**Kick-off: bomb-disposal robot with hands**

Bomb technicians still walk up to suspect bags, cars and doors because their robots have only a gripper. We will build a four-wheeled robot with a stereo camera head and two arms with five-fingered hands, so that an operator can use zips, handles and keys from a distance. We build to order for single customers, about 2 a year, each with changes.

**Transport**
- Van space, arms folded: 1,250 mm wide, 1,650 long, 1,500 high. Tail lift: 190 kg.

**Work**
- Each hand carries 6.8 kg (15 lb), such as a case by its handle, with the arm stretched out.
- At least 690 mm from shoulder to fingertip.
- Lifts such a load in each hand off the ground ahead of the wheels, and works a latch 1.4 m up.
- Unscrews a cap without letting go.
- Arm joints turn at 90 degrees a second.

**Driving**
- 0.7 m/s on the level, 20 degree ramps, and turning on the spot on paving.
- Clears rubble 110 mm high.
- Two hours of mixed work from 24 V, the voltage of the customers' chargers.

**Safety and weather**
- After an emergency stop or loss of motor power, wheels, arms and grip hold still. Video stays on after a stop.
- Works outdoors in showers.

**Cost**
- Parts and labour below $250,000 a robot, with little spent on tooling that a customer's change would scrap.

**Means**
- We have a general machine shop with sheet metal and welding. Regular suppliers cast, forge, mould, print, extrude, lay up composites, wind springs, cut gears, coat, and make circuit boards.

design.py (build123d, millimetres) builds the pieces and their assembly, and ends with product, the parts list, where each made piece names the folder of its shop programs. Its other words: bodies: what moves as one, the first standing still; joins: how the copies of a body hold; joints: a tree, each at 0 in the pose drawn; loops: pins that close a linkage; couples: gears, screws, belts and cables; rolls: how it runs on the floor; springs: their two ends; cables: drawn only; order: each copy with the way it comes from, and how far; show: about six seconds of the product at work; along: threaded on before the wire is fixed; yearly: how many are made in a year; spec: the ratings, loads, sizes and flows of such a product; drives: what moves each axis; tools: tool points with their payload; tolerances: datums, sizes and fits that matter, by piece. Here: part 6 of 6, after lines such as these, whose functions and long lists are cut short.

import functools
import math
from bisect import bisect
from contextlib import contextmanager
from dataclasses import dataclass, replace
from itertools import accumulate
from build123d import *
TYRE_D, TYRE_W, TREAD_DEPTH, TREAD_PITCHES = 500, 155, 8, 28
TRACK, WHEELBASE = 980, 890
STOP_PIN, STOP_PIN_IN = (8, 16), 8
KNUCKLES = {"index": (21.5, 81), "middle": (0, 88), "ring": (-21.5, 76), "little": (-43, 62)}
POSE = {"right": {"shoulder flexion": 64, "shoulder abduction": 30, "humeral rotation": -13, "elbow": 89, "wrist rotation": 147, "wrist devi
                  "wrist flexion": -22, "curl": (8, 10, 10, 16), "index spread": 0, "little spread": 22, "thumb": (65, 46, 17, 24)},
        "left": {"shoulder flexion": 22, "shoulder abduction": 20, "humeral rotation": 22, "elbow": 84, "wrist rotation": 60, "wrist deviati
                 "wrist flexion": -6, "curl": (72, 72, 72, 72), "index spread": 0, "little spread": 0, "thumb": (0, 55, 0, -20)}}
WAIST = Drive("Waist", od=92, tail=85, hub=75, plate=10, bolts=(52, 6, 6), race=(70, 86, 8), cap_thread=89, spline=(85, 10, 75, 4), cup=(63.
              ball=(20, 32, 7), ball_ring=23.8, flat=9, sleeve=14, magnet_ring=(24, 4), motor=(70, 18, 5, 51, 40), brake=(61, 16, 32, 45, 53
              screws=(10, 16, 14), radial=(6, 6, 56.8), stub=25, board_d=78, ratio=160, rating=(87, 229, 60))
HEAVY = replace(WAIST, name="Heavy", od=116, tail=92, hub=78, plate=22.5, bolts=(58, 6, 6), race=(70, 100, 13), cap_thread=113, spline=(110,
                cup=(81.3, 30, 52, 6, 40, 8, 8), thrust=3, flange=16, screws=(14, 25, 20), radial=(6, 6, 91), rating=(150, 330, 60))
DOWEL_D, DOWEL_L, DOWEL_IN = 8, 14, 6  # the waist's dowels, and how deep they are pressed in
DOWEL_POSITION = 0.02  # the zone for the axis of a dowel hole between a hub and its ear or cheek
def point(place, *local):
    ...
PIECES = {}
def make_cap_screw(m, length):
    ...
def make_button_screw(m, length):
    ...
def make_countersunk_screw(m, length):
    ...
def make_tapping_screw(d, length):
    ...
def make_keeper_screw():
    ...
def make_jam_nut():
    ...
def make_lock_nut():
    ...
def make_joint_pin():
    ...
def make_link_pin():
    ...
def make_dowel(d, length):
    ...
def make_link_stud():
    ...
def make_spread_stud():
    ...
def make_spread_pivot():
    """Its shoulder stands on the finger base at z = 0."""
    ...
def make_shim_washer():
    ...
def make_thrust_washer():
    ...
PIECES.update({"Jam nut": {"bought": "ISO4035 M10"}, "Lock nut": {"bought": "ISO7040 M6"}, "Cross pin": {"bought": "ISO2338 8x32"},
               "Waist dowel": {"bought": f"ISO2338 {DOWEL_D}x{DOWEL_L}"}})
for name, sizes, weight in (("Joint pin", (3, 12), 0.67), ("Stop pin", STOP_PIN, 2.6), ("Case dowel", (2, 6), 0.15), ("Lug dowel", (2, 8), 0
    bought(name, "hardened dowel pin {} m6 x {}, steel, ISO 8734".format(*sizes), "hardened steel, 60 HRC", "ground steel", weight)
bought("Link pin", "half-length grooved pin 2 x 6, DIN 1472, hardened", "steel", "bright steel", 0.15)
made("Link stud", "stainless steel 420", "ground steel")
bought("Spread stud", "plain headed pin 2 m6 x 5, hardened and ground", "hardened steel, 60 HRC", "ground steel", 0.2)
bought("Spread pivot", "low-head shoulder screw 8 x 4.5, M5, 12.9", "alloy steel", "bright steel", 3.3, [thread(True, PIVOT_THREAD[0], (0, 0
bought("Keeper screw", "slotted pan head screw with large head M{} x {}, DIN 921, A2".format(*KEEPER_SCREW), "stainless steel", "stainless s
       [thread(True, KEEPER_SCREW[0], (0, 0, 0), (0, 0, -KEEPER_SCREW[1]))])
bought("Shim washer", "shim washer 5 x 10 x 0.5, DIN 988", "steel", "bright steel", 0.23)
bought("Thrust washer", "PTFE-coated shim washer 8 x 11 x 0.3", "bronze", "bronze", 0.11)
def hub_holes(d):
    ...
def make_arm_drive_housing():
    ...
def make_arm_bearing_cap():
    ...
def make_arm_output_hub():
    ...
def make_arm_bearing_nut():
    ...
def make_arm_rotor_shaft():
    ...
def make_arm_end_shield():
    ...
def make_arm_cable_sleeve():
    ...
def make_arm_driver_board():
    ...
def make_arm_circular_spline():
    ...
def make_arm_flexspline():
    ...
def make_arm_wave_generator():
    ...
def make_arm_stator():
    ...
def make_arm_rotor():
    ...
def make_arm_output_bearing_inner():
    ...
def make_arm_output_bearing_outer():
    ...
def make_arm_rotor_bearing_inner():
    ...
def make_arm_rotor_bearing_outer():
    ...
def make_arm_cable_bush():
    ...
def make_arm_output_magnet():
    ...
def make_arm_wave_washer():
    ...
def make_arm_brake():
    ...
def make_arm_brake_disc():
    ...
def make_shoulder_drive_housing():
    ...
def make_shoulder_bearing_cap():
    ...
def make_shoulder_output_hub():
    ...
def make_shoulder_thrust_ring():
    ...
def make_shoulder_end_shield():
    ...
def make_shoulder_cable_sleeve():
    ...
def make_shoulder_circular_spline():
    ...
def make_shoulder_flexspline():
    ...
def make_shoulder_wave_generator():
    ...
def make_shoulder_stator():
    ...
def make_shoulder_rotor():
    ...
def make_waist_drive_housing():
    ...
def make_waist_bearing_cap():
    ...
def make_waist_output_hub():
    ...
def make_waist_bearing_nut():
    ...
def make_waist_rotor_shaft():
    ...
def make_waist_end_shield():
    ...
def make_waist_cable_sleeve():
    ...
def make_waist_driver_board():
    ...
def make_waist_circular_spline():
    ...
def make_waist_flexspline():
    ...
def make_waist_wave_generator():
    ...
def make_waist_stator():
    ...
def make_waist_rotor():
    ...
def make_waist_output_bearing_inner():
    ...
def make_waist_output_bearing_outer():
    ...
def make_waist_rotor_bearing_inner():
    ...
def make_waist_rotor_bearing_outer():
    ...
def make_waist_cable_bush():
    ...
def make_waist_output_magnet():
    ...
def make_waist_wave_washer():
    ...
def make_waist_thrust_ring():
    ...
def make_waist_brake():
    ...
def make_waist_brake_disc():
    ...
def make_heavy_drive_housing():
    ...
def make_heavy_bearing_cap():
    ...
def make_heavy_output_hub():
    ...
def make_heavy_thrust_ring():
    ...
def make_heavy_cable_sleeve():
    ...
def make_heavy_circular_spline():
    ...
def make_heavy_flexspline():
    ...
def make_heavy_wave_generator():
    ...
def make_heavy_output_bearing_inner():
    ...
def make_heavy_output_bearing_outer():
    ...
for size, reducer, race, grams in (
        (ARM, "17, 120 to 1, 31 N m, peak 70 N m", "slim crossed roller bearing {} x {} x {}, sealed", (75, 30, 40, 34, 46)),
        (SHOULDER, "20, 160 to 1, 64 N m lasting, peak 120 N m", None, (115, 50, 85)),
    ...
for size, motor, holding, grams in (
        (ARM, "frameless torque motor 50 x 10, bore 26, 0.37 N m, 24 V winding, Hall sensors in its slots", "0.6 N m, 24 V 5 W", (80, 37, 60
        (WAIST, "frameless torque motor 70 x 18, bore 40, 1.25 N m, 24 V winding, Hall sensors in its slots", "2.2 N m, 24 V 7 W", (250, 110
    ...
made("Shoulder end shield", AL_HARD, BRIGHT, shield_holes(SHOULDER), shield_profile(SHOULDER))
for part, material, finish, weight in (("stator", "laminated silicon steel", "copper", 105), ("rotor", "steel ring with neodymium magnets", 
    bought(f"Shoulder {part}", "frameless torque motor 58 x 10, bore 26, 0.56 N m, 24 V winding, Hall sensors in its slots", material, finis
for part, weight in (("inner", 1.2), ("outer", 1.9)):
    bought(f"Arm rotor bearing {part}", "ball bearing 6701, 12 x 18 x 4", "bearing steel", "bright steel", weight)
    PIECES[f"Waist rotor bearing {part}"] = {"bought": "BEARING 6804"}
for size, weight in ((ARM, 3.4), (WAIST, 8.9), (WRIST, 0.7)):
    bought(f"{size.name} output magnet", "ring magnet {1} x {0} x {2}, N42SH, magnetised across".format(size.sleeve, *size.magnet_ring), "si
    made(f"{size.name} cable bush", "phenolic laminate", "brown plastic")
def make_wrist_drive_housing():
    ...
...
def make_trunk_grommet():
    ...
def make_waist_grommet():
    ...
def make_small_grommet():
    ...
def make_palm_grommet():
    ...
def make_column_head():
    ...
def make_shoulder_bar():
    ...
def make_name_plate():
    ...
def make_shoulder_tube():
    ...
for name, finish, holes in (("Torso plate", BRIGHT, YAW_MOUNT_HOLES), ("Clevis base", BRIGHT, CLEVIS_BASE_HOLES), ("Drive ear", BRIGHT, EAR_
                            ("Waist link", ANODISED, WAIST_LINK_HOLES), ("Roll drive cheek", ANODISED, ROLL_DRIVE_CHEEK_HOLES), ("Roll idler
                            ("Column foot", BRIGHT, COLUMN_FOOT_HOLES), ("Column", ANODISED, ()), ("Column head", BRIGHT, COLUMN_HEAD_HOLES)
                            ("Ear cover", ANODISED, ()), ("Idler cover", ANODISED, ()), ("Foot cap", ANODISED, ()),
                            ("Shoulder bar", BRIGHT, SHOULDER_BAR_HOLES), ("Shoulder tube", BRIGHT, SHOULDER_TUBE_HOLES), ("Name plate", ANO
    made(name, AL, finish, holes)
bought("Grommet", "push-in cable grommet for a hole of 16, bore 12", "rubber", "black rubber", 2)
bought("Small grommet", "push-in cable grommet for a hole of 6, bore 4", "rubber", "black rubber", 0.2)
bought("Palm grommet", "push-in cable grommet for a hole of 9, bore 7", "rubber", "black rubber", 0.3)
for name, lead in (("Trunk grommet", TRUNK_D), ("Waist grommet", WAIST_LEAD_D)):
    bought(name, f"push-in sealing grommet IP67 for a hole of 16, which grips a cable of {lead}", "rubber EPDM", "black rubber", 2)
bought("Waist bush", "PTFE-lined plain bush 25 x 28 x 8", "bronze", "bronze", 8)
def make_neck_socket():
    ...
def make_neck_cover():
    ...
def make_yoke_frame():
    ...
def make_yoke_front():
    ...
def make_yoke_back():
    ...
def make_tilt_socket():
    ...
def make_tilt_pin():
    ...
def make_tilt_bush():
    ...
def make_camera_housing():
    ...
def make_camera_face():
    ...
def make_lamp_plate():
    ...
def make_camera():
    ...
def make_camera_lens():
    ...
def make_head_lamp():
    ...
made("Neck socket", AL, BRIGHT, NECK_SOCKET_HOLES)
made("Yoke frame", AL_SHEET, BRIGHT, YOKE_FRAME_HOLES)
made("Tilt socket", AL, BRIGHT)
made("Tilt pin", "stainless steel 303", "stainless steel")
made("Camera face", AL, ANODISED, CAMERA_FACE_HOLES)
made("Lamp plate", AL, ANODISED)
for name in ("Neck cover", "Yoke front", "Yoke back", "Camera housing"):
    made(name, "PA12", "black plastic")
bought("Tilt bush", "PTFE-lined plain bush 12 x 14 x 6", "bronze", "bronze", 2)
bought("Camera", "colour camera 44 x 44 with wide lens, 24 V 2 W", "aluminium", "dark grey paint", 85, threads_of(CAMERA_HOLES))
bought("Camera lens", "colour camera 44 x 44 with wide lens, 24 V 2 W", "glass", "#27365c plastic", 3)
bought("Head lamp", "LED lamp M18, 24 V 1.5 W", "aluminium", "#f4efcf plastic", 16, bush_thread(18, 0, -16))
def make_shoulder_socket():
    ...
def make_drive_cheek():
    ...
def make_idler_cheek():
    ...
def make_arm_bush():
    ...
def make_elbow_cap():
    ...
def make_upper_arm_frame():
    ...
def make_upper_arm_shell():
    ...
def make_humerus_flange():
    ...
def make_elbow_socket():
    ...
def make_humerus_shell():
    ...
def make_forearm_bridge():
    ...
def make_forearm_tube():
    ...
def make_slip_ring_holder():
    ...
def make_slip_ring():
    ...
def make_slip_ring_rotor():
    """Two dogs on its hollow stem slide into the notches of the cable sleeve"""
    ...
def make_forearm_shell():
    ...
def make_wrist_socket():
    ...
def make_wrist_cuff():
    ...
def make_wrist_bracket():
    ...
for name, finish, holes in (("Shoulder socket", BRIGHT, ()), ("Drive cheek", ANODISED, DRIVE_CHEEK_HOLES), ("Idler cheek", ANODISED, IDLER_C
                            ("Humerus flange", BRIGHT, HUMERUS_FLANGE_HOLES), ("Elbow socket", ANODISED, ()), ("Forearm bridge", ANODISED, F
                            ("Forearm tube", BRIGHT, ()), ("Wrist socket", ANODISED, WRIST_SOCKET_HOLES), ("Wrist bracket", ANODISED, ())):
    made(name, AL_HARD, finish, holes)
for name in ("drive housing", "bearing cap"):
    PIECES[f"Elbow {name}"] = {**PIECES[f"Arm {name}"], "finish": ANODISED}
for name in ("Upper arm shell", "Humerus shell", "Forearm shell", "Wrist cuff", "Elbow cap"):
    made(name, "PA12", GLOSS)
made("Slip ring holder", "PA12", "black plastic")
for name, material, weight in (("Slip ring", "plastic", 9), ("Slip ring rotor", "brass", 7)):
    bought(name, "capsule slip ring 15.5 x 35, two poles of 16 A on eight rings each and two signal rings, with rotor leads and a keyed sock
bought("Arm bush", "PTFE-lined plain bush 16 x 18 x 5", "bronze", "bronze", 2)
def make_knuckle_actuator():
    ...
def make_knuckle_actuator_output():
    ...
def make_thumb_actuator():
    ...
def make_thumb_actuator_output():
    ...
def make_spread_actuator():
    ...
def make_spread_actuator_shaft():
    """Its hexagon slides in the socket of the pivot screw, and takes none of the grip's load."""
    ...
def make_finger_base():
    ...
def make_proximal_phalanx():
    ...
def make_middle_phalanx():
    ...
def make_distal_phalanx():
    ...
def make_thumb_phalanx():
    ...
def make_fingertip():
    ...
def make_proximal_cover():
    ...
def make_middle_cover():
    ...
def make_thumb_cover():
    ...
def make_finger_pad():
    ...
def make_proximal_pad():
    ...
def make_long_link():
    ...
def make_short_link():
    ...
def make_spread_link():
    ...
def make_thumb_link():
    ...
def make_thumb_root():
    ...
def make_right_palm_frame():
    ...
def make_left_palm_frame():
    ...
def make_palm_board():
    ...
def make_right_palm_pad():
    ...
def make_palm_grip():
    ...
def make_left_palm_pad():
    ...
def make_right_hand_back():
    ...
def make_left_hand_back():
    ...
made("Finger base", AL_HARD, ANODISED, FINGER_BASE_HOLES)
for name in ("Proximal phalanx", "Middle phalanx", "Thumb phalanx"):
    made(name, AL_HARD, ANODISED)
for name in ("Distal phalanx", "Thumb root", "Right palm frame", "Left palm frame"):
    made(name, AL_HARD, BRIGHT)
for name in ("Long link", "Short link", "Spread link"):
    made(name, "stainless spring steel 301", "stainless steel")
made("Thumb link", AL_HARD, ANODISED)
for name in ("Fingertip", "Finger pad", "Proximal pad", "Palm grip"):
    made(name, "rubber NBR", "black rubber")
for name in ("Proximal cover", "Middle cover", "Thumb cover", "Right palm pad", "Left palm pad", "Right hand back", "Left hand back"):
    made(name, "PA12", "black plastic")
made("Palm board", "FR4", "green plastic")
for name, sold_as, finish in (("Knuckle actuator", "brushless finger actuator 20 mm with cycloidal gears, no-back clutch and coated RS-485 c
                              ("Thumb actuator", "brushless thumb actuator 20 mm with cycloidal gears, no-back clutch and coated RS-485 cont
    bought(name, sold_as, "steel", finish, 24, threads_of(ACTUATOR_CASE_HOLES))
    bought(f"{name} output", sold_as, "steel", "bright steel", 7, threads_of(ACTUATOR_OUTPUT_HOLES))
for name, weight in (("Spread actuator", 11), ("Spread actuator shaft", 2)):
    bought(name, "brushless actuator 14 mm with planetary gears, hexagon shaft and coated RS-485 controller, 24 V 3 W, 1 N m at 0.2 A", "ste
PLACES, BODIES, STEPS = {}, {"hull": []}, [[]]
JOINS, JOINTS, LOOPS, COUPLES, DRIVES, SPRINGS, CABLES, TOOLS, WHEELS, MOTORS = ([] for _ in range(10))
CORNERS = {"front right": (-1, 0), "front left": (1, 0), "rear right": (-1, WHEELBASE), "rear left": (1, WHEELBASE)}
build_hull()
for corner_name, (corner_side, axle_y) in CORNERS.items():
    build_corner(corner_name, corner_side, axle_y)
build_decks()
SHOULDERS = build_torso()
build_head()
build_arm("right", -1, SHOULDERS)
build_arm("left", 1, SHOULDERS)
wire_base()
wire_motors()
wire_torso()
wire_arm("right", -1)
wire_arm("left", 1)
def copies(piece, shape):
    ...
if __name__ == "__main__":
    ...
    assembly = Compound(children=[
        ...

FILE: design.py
        *copies("Upright", make_upright()),  # Upright
        *copies("Wheel bearing inner", make_wheel_bearing_inner()),  # Wheel bearing inner
        *copies("Wheel bearing outer", make_wheel_bearing_outer()),  # Wheel bearing outer
        *copies("Circlip", make_circlip()),  # Circlip
        *copies("Wheel hub", make_wheel_hub()),  # Wheel hub
        *copies("Hub nut", make_hub_nut()),  # Hub nut
        *copies("Cap screw M10x30", make_cap_screw(10, 30)),  # Cap screw M10x30
        *copies("Wishbone leg", make_wishbone_leg()),  # Wishbone leg
        *copies("Wishbone bow", make_wishbone_bow()),  # Wishbone bow
        *copies("Jam nut", make_jam_nut()),  # Jam nut
        *copies("Rod end", make_rod_end()),  # Rod end
        *copies("Rod end ball", make_rod_end_ball()),  # Rod end ball
        *copies("Toe post", make_toe_post()),  # Toe post
        *copies("Toe plate", make_toe_plate()),  # Toe plate
        *copies("Cap screw M6x60", make_cap_screw(6, 60)),  # Cap screw M6x60
        *copies("Toe link", make_toe_link()),  # Toe link
        *copies("Cap screw M10x25", make_cap_screw(10, 25)),  # Cap screw M10x25
        *copies("Rim", make_rim()),  # Rim
        *copies("Tyre valve", make_tyre_valve()),  # Tyre valve
        *copies("Tyre", make_tyre()),  # Tyre
        *copies("Cap screw M10x14", make_cap_screw(10, 14)),  # Cap screw M10x14
        *copies("Rear spring", make_rear_spring()),  # Rear spring
        *copies("Battery pad", make_battery_pad()),  # Battery pad
        *copies("Battery", make_battery()),  # Battery
        *copies("Battery strap", make_battery_strap()),  # Battery strap
        *copies("Strap pad", make_strap_pad()),  # Strap pad
        *copies("Button screw M6x14", make_button_screw(6, 14)),  # Button screw M6x14
        *copies("Lock nut", make_lock_nut()),  # Lock nut
        *copies("Vent membrane", make_vent_membrane()),  # Vent membrane
        *copies("Panel seal", make_panel_seal()),  # Panel seal
        *copies("Nose panel", make_nose_panel()),  # Nose panel
        *copies("Camera bezel", make_camera_bezel()),  # Camera bezel
        *copies("Button screw M3x5", make_button_screw(3, 5)),  # Button screw M3x5
        *copies("Nose camera", make_nose_camera()),  # Nose camera
        *copies("Panel nut M18", make_panel_nut_m18()),  # Panel nut M18
        *copies("Range sensor", make_range_sensor()),  # Range sensor
        *copies("Tail panel", make_tail_panel()),  # Tail panel
        *copies("Isolator", make_isolator()),  # Isolator
        *copies("Panel nut M22", make_panel_nut_m22()),  # Panel nut M22
        *copies("Charge socket", make_charge_socket()),  # Charge socket
        *copies("Button screw M4x10 black", make_button_screw(4, 10)),  # Button screw M4x10 black
        *copies("Front deck", make_front_deck()),  # Front deck
        *copies("Grommet", make_grommet()),  # Grommet
        *copies("Status lamp", make_status_lamp()),  # Status lamp
        *copies("Status lamp lens", make_status_lamp_lens()),  # Status lamp lens
        *copies("Cap screw M3x12", make_cap_screw(3, 12)),  # Cap screw M3x12
        *copies("Rear deck", make_rear_deck()),  # Rear deck
        *copies("Button screw M4x14", make_button_screw(4, 14)),  # Button screw M4x14
        *copies("Lid rail", make_lid_rail()),  # Lid rail
        *copies("Cap screw M4x20", make_cap_screw(4, 20)),  # Cap screw M4x20
        *copies("Computer", make_computer()),  # Computer
        *copies("Radio", make_radio()),  # Radio
        *copies("Contactor", make_contactor()),  # Contactor
        *copies("Main fuse", make_main_fuse()),  # Main fuse
        *copies("Branch fuses", make_branch_fuses()),  # Branch fuses
        *copies("Brake resistor", make_brake_resistor()),  # Brake resistor
        *copies("Board standoff", make_board_standoff()),  # Board standoff
        *copies("Power board", make_power_board()),  # Power board
        *copies("Button screw M3x6", make_button_screw(3, 6)),  # Button screw M3x6
        *copies("Lid gasket", make_lid_gasket()),  # Lid gasket
        *copies("Lid", make_lid()),  # Lid
        *copies("Lid corner", make_lid_corner()),  # Lid corner
        *copies("Lid mat", make_lid_mat()),  # Lid mat
        *copies("Toggle switch", make_toggle_switch()),  # Toggle switch
        *copies("Toggle nut", make_toggle_nut()),  # Toggle nut
        *copies("Stop box", make_stop_box()),  # Stop box
        *copies("Stop button", make_stop_button()),  # Stop button
        *copies("Tapping screw 2.9x9.5", make_tapping_screw(2.9, 9.5)),  # Tapping screw 2.9x9.5
        *copies("Torso plate", make_torso_plate()),  # Torso plate
        *copies("Stop pin", make_dowel(*STOP_PIN)),  # Stop pin

        *copies("Heavy drive housing", make_heavy_drive_housing()),  # Heavy drive housing
        *copies("Waist dowel", make_dowel(DOWEL_D, DOWEL_L)),  # Waist dowel
        *copies("Waist rotor bearing inner", make_waist_rotor_bearing_inner()),  # Waist rotor bearing inner
        *copies("Waist rotor bearing outer", make_waist_rotor_bearing_outer()),  # Waist rotor bearing outer
        *copies("Keeper screw", make_keeper_screw()),  # Keeper screw
        *copies("Waist stator", make_waist_stator()),  # Waist stator
        *copies("Waist rotor shaft", make_waist_rotor_shaft()),  # Waist rotor shaft
        *copies("Waist rotor", make_waist_rotor()),  # Waist rotor
        *copies("Waist wave washer", make_waist_wave_washer()),  # Waist wave washer
        *copies("Waist end shield", make_waist_end_shield()),  # Waist end shield
        *copies("Countersunk screw M3x14", make_countersunk_screw(3, 14)),  # Countersunk screw M3x14
        *copies("Heavy circular spline", make_heavy_circular_spline()),  # Heavy circular spline
        *copies("Cap screw M5x25", make_cap_screw(5, 25)),  # Cap screw M5x25
        *copies("Heavy wave generator", make_heavy_wave_generator()),  # Heavy wave generator
        *copies("Heavy thrust ring", make_heavy_thrust_ring()),  # Heavy thrust ring
        *copies("Heavy output hub", make_heavy_output_hub()),  # Heavy output hub
        *copies("Heavy output bearing inner", make_heavy_output_bearing_inner()),  # Heavy output bearing inner
        *copies("Heavy output bearing outer", make_heavy_output_bearing_outer()),  # Heavy output bearing outer
        *copies("Waist bearing nut", make_waist_bearing_nut()),  # Waist bearing nut
        *copies("Heavy flexspline", make_heavy_flexspline()),  # Heavy flexspline
        *copies("Cap screw M8x20", make_cap_screw(8, 20)),  # Cap screw M8x20
        *copies("Heavy cable sleeve", make_heavy_cable_sleeve()),  # Heavy cable sleeve
        *copies("Heavy bearing cap", make_heavy_bearing_cap()),  # Heavy bearing cap
        *copies("Waist brake", make_waist_brake()),  # Waist brake
        *copies("Waist brake disc", make_waist_brake_disc()),  # Waist brake disc
        *copies("Waist output magnet", make_waist_output_magnet()),  # Waist output magnet
        *copies("Waist driver board", make_waist_driver_board()),  # Waist driver board
        *copies("Button screw M2.5x5", make_button_screw(2.5, 5)),  # Button screw M2.5x5
        *copies("Waist cable bush", make_waist_cable_bush()),  # Waist cable bush
        *copies("Countersunk screw M6x25", make_countersunk_screw(6, 25)),  # Countersunk screw M6x25
        *copies("Slip ring cup", make_slip_ring_cup()),  # Slip ring cup
        *copies("Yaw slip ring", make_yaw_slip_ring()),  # Yaw slip ring
        *copies("Yaw slip ring rotor", make_yaw_slip_ring_rotor()),  # Yaw slip ring rotor
        *copies("Cap screw M6x14", make_cap_screw(6, 14)),  # Cap screw M6x14
        *copies("Clevis base", make_clevis_base()),  # Clevis base
        *copies("Trunk grommet", make_trunk_grommet()),  # Trunk grommet
        *copies("Trunk bracket", make_trunk_bracket()),  # Trunk bracket
        *copies("Trunk clip", make_trunk_clip()),  # Trunk clip
        *copies("Cap screw M6x40", make_cap_screw(6, 40)),  # Cap screw M6x40
        *copies("Waist link", make_waist_link()),  # Waist link
        *copies("Countersunk screw M6x20 black", make_countersunk_screw(6, 20)),  # Countersunk screw M6x20 black
        *copies("Drive ear", make_drive_ear()),  # Drive ear
        *copies("Countersunk screw M6x20", make_countersunk_screw(6, 20)),  # Countersunk screw M6x20
        *copies("Idler ear", make_idler_ear()),  # Idler ear
        *copies("Waist bush", make_waist_bush()),  # Waist bush
        *copies("Waist grommet", make_waist_grommet()),  # Waist grommet
        *copies("Ear cover", make_ear_cover()),  # Ear cover
        *copies("Button screw M3x8", make_button_screw(3, 8)),  # Button screw M3x8
        *copies("Idler cover", make_idler_cover()),  # Idler cover
        *copies("Column foot", make_column_foot()),  # Column foot
        *copies("Foot cap", make_foot_cap()),  # Foot cap
        *copies("Waist drive housing", make_waist_drive_housing()),  # Waist drive housing
        *copies("Countersunk screw M3x10", make_countersunk_screw(3, 10)),  # Countersunk screw M3x10
        *copies("Waist circular spline", make_waist_circular_spline()),  # Waist circular spline
        *copies("Cap screw M4x16", make_cap_screw(4, 16)),  # Cap screw M4x16
        *copies("Waist wave generator", make_waist_wave_generator()),  # Waist wave generator
        *copies("Waist thrust ring", make_waist_thrust_ring()),  # Waist thrust ring
        *copies("Waist output hub", make_waist_output_hub()),  # Waist output hub
        *copies("Waist output bearing inner", make_waist_output_bearing_inner()),  # Waist output bearing inner
        *copies("Waist output bearing outer", make_waist_output_bearing_outer()),  # Waist output bearing outer
        *copies("Waist flexspline", make_waist_flexspline()),  # Waist flexspline
        *copies("Waist cable sleeve", make_waist_cable_sleeve()),  # Waist cable sleeve
        *copies("Waist bearing cap", make_waist_bearing_cap()),  # Waist bearing cap
        *copies("Countersunk screw M6x14 black", make_countersunk_screw(6, 14)),  # Countersunk screw M6x14 black
        *copies("Roll drive cheek", make_roll_drive_cheek()),  # Roll drive cheek
        *copies("Countersunk screw M6x18", make_countersunk_screw(6, 18)),  # Countersunk screw M6x18
        *copies("Roll idler cheek", make_roll_idler_cheek()),  # Roll idler cheek
        *copies("Axis cover", make_axis_cover()),  # Axis cover
        *copies("Column", make_column()),  # Column
        *copies("Shoulder bar", make_shoulder_bar()),  # Shoulder bar
        *copies("Column head", make_column_head()),  # Column head
        *copies("Cap screw M6x16", make_cap_screw(6, 16)),  # Cap screw M6x16
        *copies("Name plate", make_name_plate()),  # Name plate
        *copies("Countersunk screw M4x8 black", make_countersunk_screw(4, 8)),  # Countersunk screw M4x8 black
        *copies("Neck socket", make_neck_socket()),  # Neck socket
        *copies("Cap screw M5x20", make_cap_screw(5, 20)),  # Cap screw M5x20
        *copies("Arm drive housing", make_arm_drive_housing()),  # Arm drive housing
        *copies("Arm rotor bearing inner", make_arm_rotor_bearing_inner()),  # Arm rotor bearing inner
        *copies("Arm rotor bearing outer", make_arm_rotor_bearing_outer()),  # Arm rotor bearing outer
        *copies("Arm stator", make_arm_stator()),  # Arm stator
        *copies("Arm rotor shaft", make_arm_rotor_shaft()),  # Arm rotor shaft
        *copies("Arm rotor", make_arm_rotor()),  # Arm rotor
        *copies("Arm wave washer", make_arm_wave_washer()),  # Arm wave washer
        *copies("Arm end shield", make_arm_end_shield()),  # Arm end shield
        *copies("Countersunk screw M3x8", make_countersunk_screw(3, 8)),  # Countersunk screw M3x8
        *copies("Arm circular spline", make_arm_circular_spline()),  # Arm circular spline
        *copies("Arm wave generator", make_arm_wave_generator()),  # Arm wave generator
        *copies("Arm output hub", make_arm_output_hub()),  # Arm output hub
        *copies("Arm output bearing inner", make_arm_output_bearing_inner()),  # Arm output bearing inner
        *copies("Arm output bearing outer", make_arm_output_bearing_outer()),  # Arm output bearing outer
        *copies("Arm bearing nut", make_arm_bearing_nut()),  # Arm bearing nut
        *copies("Arm flexspline", make_arm_flexspline()),  # Arm flexspline
        *copies("Cap screw M5x10", make_cap_screw(5, 10)),  # Cap screw M5x10
        *copies("Arm cable sleeve", make_arm_cable_sleeve()),  # Arm cable sleeve
        *copies("Arm bearing cap", make_arm_bearing_cap()),  # Arm bearing cap
        *copies("Arm brake", make_arm_brake()),  # Arm brake
        *copies("Arm brake disc", make_arm_brake_disc()),  # Arm brake disc
        *copies("Cap screw M2x8", make_cap_screw(2, 8)),  # Cap screw M2x8
        *copies("Arm output magnet", make_arm_output_magnet()),  # Arm output magnet
        *copies("Arm driver board", make_arm_driver_board()),  # Arm driver board
        *copies("Arm cable bush", make_arm_cable_bush()),  # Arm cable bush
        *copies("Countersunk screw M4x14", make_countersunk_screw(4, 14)),  # Countersunk screw M4x14
        *copies("Neck cover", make_neck_cover()),  # Neck cover
        *copies("Yoke frame", make_yoke_frame()),  # Yoke frame
        *copies("Camera housing", make_camera_housing()),  # Camera housing
        *copies("Tilt pin", make_tilt_pin()),  # Tilt pin
        *copies("Tilt bush", make_tilt_bush()),  # Tilt bush
        *copies("Tilt socket", make_tilt_socket()),  # Tilt socket
        *copies("Wrist drive housing", make_wrist_drive_housing()),  # Wrist drive housing
        *copies("Wrist rotor bearing inner", make_wrist_rotor_bearing_inner()),  # Wrist rotor bearing inner
        *copies("Wrist rotor bearing outer", make_wrist_rotor_bearing_outer()),  # Wrist rotor bearing outer
        *copies("Wrist stator", make_wrist_stator()),  # Wrist stator
        *copies("Wrist rotor shaft", make_wrist_rotor_shaft()),  # Wrist rotor shaft
        *copies("Wrist rotor", make_wrist_rotor()),  # Wrist rotor
        *copies("Wrist reducer case", make_wrist_reducer_case()),  # Wrist reducer case
        *copies("Wrist reducer output", make_wrist_reducer_output()),  # Wrist reducer output
        *copies("Wrist reducer input", make_wrist_reducer_input()),  # Wrist reducer input
        *copies("Wrist cable sleeve", make_wrist_cable_sleeve()),  # Wrist cable sleeve
        *copies("Wrist output magnet", make_wrist_output_magnet()),  # Wrist output magnet
        *copies("Wrist driver board", make_wrist_driver_board()),  # Wrist driver board
        *copies("Cap screw M2x5", make_cap_screw(2, 5)),  # Cap screw M2x5
        *copies("Wrist cable bush", make_wrist_cable_bush()),  # Wrist cable bush
        *copies("Countersunk screw M3x6", make_countersunk_screw(3, 6)),  # Countersunk screw M3x6
        *copies("Cap screw M3x6", make_cap_screw(3, 6)),  # Cap screw M3x6
        *copies("Cap screw M3x8", make_cap_screw(3, 8)),  # Cap screw M3x8
        *copies("Camera face", make_camera_face()),  # Camera face
        *copies("Lamp plate", make_lamp_plate()),  # Lamp plate
        *copies("Head lamp", make_head_lamp()),  # Head lamp
        *copies("Camera", make_camera()),  # Camera
        *copies("Camera lens", make_camera_lens()),  # Camera lens
        *copies("Tapping screw 2.9x13 black", make_tapping_screw(2.9, 13)),  # Tapping screw 2.9x13 black
        *copies("Yoke front", make_yoke_front()),  # Yoke front
        *copies("Yoke back", make_yoke_back()),  # Yoke back
        *copies("Shoulder tube", make_shoulder_tube()),  # Shoulder tube
        *copies("Countersunk screw M5x14", make_countersunk_screw(5, 14)),  # Countersunk screw M5x14
        *copies("Shoulder drive housing", make_shoulder_drive_housing()),  # Shoulder drive housing
        *copies("Shoulder stator", make_shoulder_stator()),  # Shoulder stator
        *copies("Shoulder rotor", make_shoulder_rotor()),  # Shoulder rotor
        *copies("Shoulder end shield", make_shoulder_end_shield()),  # Shoulder end shield
        *copies("Shoulder circular spline", make_shoulder_circular_spline()),  # Shoulder circular spline
        *copies("Shoulder wave generator", make_shoulder_wave_generator()),  # Shoulder wave generator
        *copies("Shoulder thrust ring", make_shoulder_thrust_ring()),  # Shoulder thrust ring
        *copies("Shoulder output hub", make_shoulder_output_hub()),  # Shoulder output hub
        *copies("Shoulder flexspline", make_shoulder_flexspline()),  # Shoulder flexspline
        *copies("Shoulder cable sleeve", make_shoulder_cable_sleeve()),  # Shoulder cable sleeve
        *copies("Shoulder bearing cap", make_shoulder_bearing_cap()),  # Shoulder bearing cap
        *copies("Countersunk screw M4x10", make_countersunk_screw(4, 10)),  # Countersunk screw M4x10
        *copies("Shoulder socket", make_shoulder_socket()),  # Shoulder socket
        *copies("Cap screw M5x14", make_cap_screw(5, 14)),  # Cap screw M5x14
        *copies("Drive cheek", make_drive_cheek()),  # Drive cheek
        *copies("Countersunk screw M5x12", make_countersunk_screw(5, 12)),  # Countersunk screw M5x12
        *copies("Idler cheek", make_idler_cheek()),  # Idler cheek
        *copies("Arm bush", make_arm_bush()),  # Arm bush
        *copies("Upper arm frame", make_upper_arm_frame()),  # Upper arm frame
        *copies("Countersunk screw M5x16", make_countersunk_screw(5, 16)),  # Countersunk screw M5x16
        *copies("Upper arm shell", make_upper_arm_shell()),  # Upper arm shell
        *copies("Button screw M3x12", make_button_screw(3, 12)),  # Button screw M3x12
        *copies("Humerus flange", make_humerus_flange()),  # Humerus flange
        *copies("Humerus shell", make_humerus_shell()),  # Humerus shell
        *copies("Button screw M3x8 black", make_button_screw(3, 8)),  # Button screw M3x8 black
        *copies("Elbow socket", make_elbow_socket()),  # Elbow socket
        *copies("Cap screw M8x20 black", make_cap_screw(8, 20)),  # Cap screw M8x20 black
        *copies("Elbow drive housing", make_arm_drive_housing()),  # Elbow drive housing
        *copies("Elbow bearing cap", make_arm_bearing_cap()),  # Elbow bearing cap
        *copies("Countersunk screw M4x10 black", make_countersunk_screw(4, 10)),  # Countersunk screw M4x10 black
        *copies("Forearm bridge", make_forearm_bridge()),  # Forearm bridge
        *copies("Countersunk screw M5x16 black", make_countersunk_screw(5, 16)),  # Countersunk screw M5x16 black
        *copies("Forearm tube", make_forearm_tube()),  # Forearm tube
        *copies("Countersunk screw M4x8", make_countersunk_screw(4, 8)),  # Countersunk screw M4x8
        *copies("Slip ring holder", make_slip_ring_holder()),  # Slip ring holder
        *copies("Slip ring", make_slip_ring()),  # Slip ring
        *copies("Slip ring rotor", make_slip_ring_rotor()),  # Slip ring rotor
        *copies("Cap screw M2x12", make_cap_screw(2, 12)),  # Cap screw M2x12
        *copies("Forearm shell", make_forearm_shell()),  # Forearm shell
        *copies("Elbow cap", make_elbow_cap()),  # Elbow cap
        *copies("Countersunk screw M3x6 black", make_countersunk_screw(3, 6)),  # Countersunk screw M3x6 black
        *copies("Wrist socket", make_wrist_socket()),  # Wrist socket
        *copies("Wrist cuff", make_wrist_cuff()),  # Wrist cuff
        *copies("Right palm frame", make_right_palm_frame()),  # Right palm frame
        *copies("Thumb actuator", make_thumb_actuator()),  # Thumb actuator
        *copies("Thumb actuator output", make_thumb_actuator_output()),  # Thumb actuator output
        *copies("Thumb root", make_thumb_root()),  # Thumb root
        *copies("Button screw M2.5x8", make_button_screw(2.5, 8)),  # Button screw M2.5x8
        *copies("Case dowel", make_dowel(2, 6)),  # Case dowel
        *copies("Thumb link", make_thumb_link()),  # Thumb link
        *copies("Thumb cover", make_thumb_cover()),  # Thumb cover
        *copies("Finger pad", make_finger_pad()),  # Finger pad
        *copies("Thumb phalanx", make_thumb_phalanx()),  # Thumb phalanx
        *copies("Fingertip", make_fingertip()),  # Fingertip
        *copies("Lug dowel", make_dowel(2, 8)),  # Lug dowel
        *copies("Button screw M2.5x10", make_button_screw(2.5, 10)),  # Button screw M2.5x10
        *copies("Finger base", make_finger_base()),  # Finger base
        *copies("Knuckle actuator", make_knuckle_actuator()),  # Knuckle actuator
        *copies("Knuckle actuator output", make_knuckle_actuator_output()),  # Knuckle actuator output
        *copies("Proximal phalanx", make_proximal_phalanx()),  # Proximal phalanx
        *copies("Proximal cover", make_proximal_cover()),  # Proximal cover
        *copies("Proximal pad", make_proximal_pad()),  # Proximal pad
        *copies("Button screw M2.5x6", make_button_screw(2.5, 6)),  # Button screw M2.5x6
        *copies("Link pin", make_link_pin()),  # Link pin
        *copies("Distal phalanx", make_distal_phalanx()),  # Distal phalanx
        *copies("Short link", make_short_link()),  # Short link
        *copies("Middle phalanx", make_middle_phalanx()),  # Middle phalanx
        *copies("Joint pin", make_joint_pin()),  # Joint pin
        *copies("Middle cover", make_middle_cover()),  # Middle cover
        *copies("Long link", make_long_link()),  # Long link
        *copies("Link stud", make_link_stud()),  # Link stud
        *copies("Thrust washer", make_thrust_washer()),  # Thrust washer
        *copies("Spread pivot", make_spread_pivot()),  # Spread pivot
        *copies("Spread actuator", make_spread_actuator()),  # Spread actuator
        *copies("Spread actuator shaft", make_spread_actuator_shaft()),  # Spread actuator shaft
        *copies("Shim washer", make_shim_washer()),  # Shim washer
        *copies("Button screw M5x8", make_button_screw(5, 8)),  # Button screw M5x8
        *copies("Spread link", make_spread_link()),  # Spread link
        *copies("Spread stud", make_spread_stud()),  # Spread stud
        *copies("Palm grommet", make_palm_grommet()),  # Palm grommet
        *copies("Palm board", make_palm_board()),  # Palm board
        *copies("Cap screw M2x6", make_cap_screw(2, 6)),  # Cap screw M2x6
        *copies("Right hand back", make_right_hand_back()),  # Right hand back
        *copies("Button screw M2.5x12", make_button_screw(2.5, 12)),  # Button screw M2.5x12
        *copies("Right palm pad", make_right_palm_pad()),  # Right palm pad
        *copies("Palm grip", make_palm_grip()),  # Palm grip
        *copies("Wrist bracket", make_wrist_bracket()),  # Wrist bracket
        *copies("Small grommet", make_small_grommet()),  # Small grommet
        *copies("Left palm frame", make_left_palm_frame()),  # Left palm frame
        *copies("Left hand back", make_left_hand_back()),  # Left hand back
        *copies("Left palm pad", make_left_palm_pad()),  # Left palm pad
    ])


def wheels(turn):
    return {f"{corner} {joint}": value for corner in CORNERS for joint, value in (("drive", turn), ("suspension", 0))}


def grip(side, curl):
    return {f"{side} {finger} curl": curl - now for finger, now in zip(KNUCKLES, POSE[side]["curl"])}


def dowel_positions(holes):
    """A pair of dowel holes that is reamed in one set-up, or through the bushes of one jig, and gauged on every piece."""
    return {"features": [{"at": list(point(p, 0, 0, -holes.depth / 2)), "d": holes.d, "size": "H7", "position": DOWEL_POSITION} for p in holes.places]}


product = {
    "name": "Four-wheeled bomb-disposal robot with a stereo head and two dexterous arms",
    "yearly": 2,

    "pieces": PIECES,
    "bodies": BODIES,
    "joins": JOINS,
    "joints": JOINTS,
    "loops": LOOPS,
    "couples": COUPLES,
    "springs": SPRINGS,
    "drives": DRIVES,
    "tools": TOOLS,
    "tolerances": {"Heavy output hub": dowel_positions(hub_holes(HEAVY)[-1]), "Drive ear": dowel_positions(DRIVE_EAR_HOLES[-1]),
                   "Waist output hub": dowel_positions(hub_holes(WAIST)[-1]), "Roll drive cheek": dowel_positions(ROLL_DRIVE_CHEEK_HOLES[-1])},
    "rolls": {"along": [0, -1, 0], "wheels": WHEELS, "driven_by": WHEELS[0][0]},  # all four wheels are driven, and it steers by skidding
    # Rails, all 24 V from two batteries in parallel, through the 200 A main fuse and the isolator on 35 mm2; the charging socket has its own 30 A fuse:
    #   motor rail, 180 A: behind the 250 A contactor, to the branch fuses: 50 A to each traction controller (2 x 25 A), 80 A to the power board's stud J2
    #   waist yaw and pitch 20 A each, roll, right arm and left arm 15 A each, head 10 A: F1 to F6 to J3, each on its own cores;
    #     the computer slows the joints so that an arm with its hand stays within its 15 A, and all six within 70 A
    #   what the motors feed back with the contactor open: from 31 V the power board's chopper (J11, 5 mm cable) burns up to 290 W in the brake resistor;
    #     the waist gives 200 W at most, and each waist and arm board measures the rail, shuts its bridge off and lets its brake close
    #   computer 5 A (F7, J4), radio 2 A (F8, J5), stop loop and status lamp 2 A (F9, J6 to J8): from before the contactor through the 10 A branch fuse to J1, so video outlives a stop
    # Stop loop: F9, drive toggle, stop button, the radio's stop relay, contactor coil. Open, it kills the motor rail: the brakes of wheels, waist, head pan, shoulders
    #   and elbows close, drag seals hold the wrists and the head's tilt, and no-back clutches the grip. The other toggles switch radio and status lamp.
    # Four wheel motors with brakes and encoders: one channel of a traction controller each, by an 8 mm cable; CAN from the computer.
    # The board in each drive runs its motor (yaw and pitch 20 A, roll 14 A, shoulder 10 A, arm 8 A, wrist 2.5 A at peak torque) and its brake, and reads the motor's Hall sensors and the output's magnet.
    # The trunk ends on each side of the yaw's slip ring: a pair of 20 A rings each for pitch, roll, right arm, left arm and head, the 2 A rings for CAN and the cameras' supply,
    #   and the Ethernet channel for their video. Above it the trunk turns with the cable sleeve and the clevis base. The yaw's own lead stays in the hull.
    # The leads of pitch and roll leave the trunk unspliced in sealed shrink boots, those of arms and head at its end.
    # In arms and head a loom runs through the cable sleeves, with a tap for each board, so that no plug carries more than its own drive.
    #   Contacts are clicked into the plug housings after threading, and each tap has the slack to be plugged in before its drive is pushed home.
    # Wrist and hand: the loom and the slip ring (16 A a pole) bear the arm's 15 A fuse, which is changed under the lid. Each wrist board has its own 3 A fuse.
    # Ten actuators in each hand, 9.6 A with all at peak torque: their own controllers, on RS-485 and the outlets of the palm board, whose plug bears 10 A.
    #   A finger takes 1 A (fuse 2 A), the thumb's four 5.2 A (6.3 A), a spread drive 0.2 A (0.5 A); the controllers limit the current, so only a short blows a fuse.
    # Head cameras and lamps: the computer's camera ports, through the trunk and the 3 mm head lead. Nose camera, range sensor: the computer.
    # The trunk's CAN and camera cores part from it at J3 and plug into the computer.
    "cables": CABLES,
    "order": STEPS[0],
    "show": [
        {"move": {**{drive["joint"]: 0 for drive in DRIVES}, **wheels(115), "head pan": 18, "right humeral rotation": 25, **grip("left", 10)}, "seconds": 1.5},
        {"move": {"waist pitch": 35, "head tilt": 25, "right shoulder flexion": 5, "right shoulder abduction": -20, "right elbow": -55, "right wrist rotation": -60, "right wrist flexion": 10,
                  "right thumb opposition": 10, "right thumb knuckle": -15, "right thumb tip": -30, "left shoulder flexion": 45, "left shoulder abduction": 5, "left humeral rotation": -12, "left elbow": -40, "left wrist deviation": -15}, "seconds": 1.5},
        {"move": {**grip("right", 36), "right thumb knuckle": -10, "right thumb tip": 0, "right little spread": -20, **grip("left", 45), "left wrist rotation": 40, "left wrist flexion": 20}, "seconds": 0.8},
        {"move": {"waist pitch": -15, "waist yaw": 45, "waist roll": 10, "head tilt": 10, "head pan": -10, "right elbow": 0, "right wrist deviation": -20, "left elbow": 20}, "seconds": 1.6},
        {"move": {**wheels(0), "waist pitch": 0, "waist yaw": 0, "waist roll": 0, "head tilt": 0, "head pan": 18}, "seconds": 1.5},
    ],
    "spec": {"grams": 160000, "volts": 24, "size": [TRACK + TYRE_W, None, None]},
}
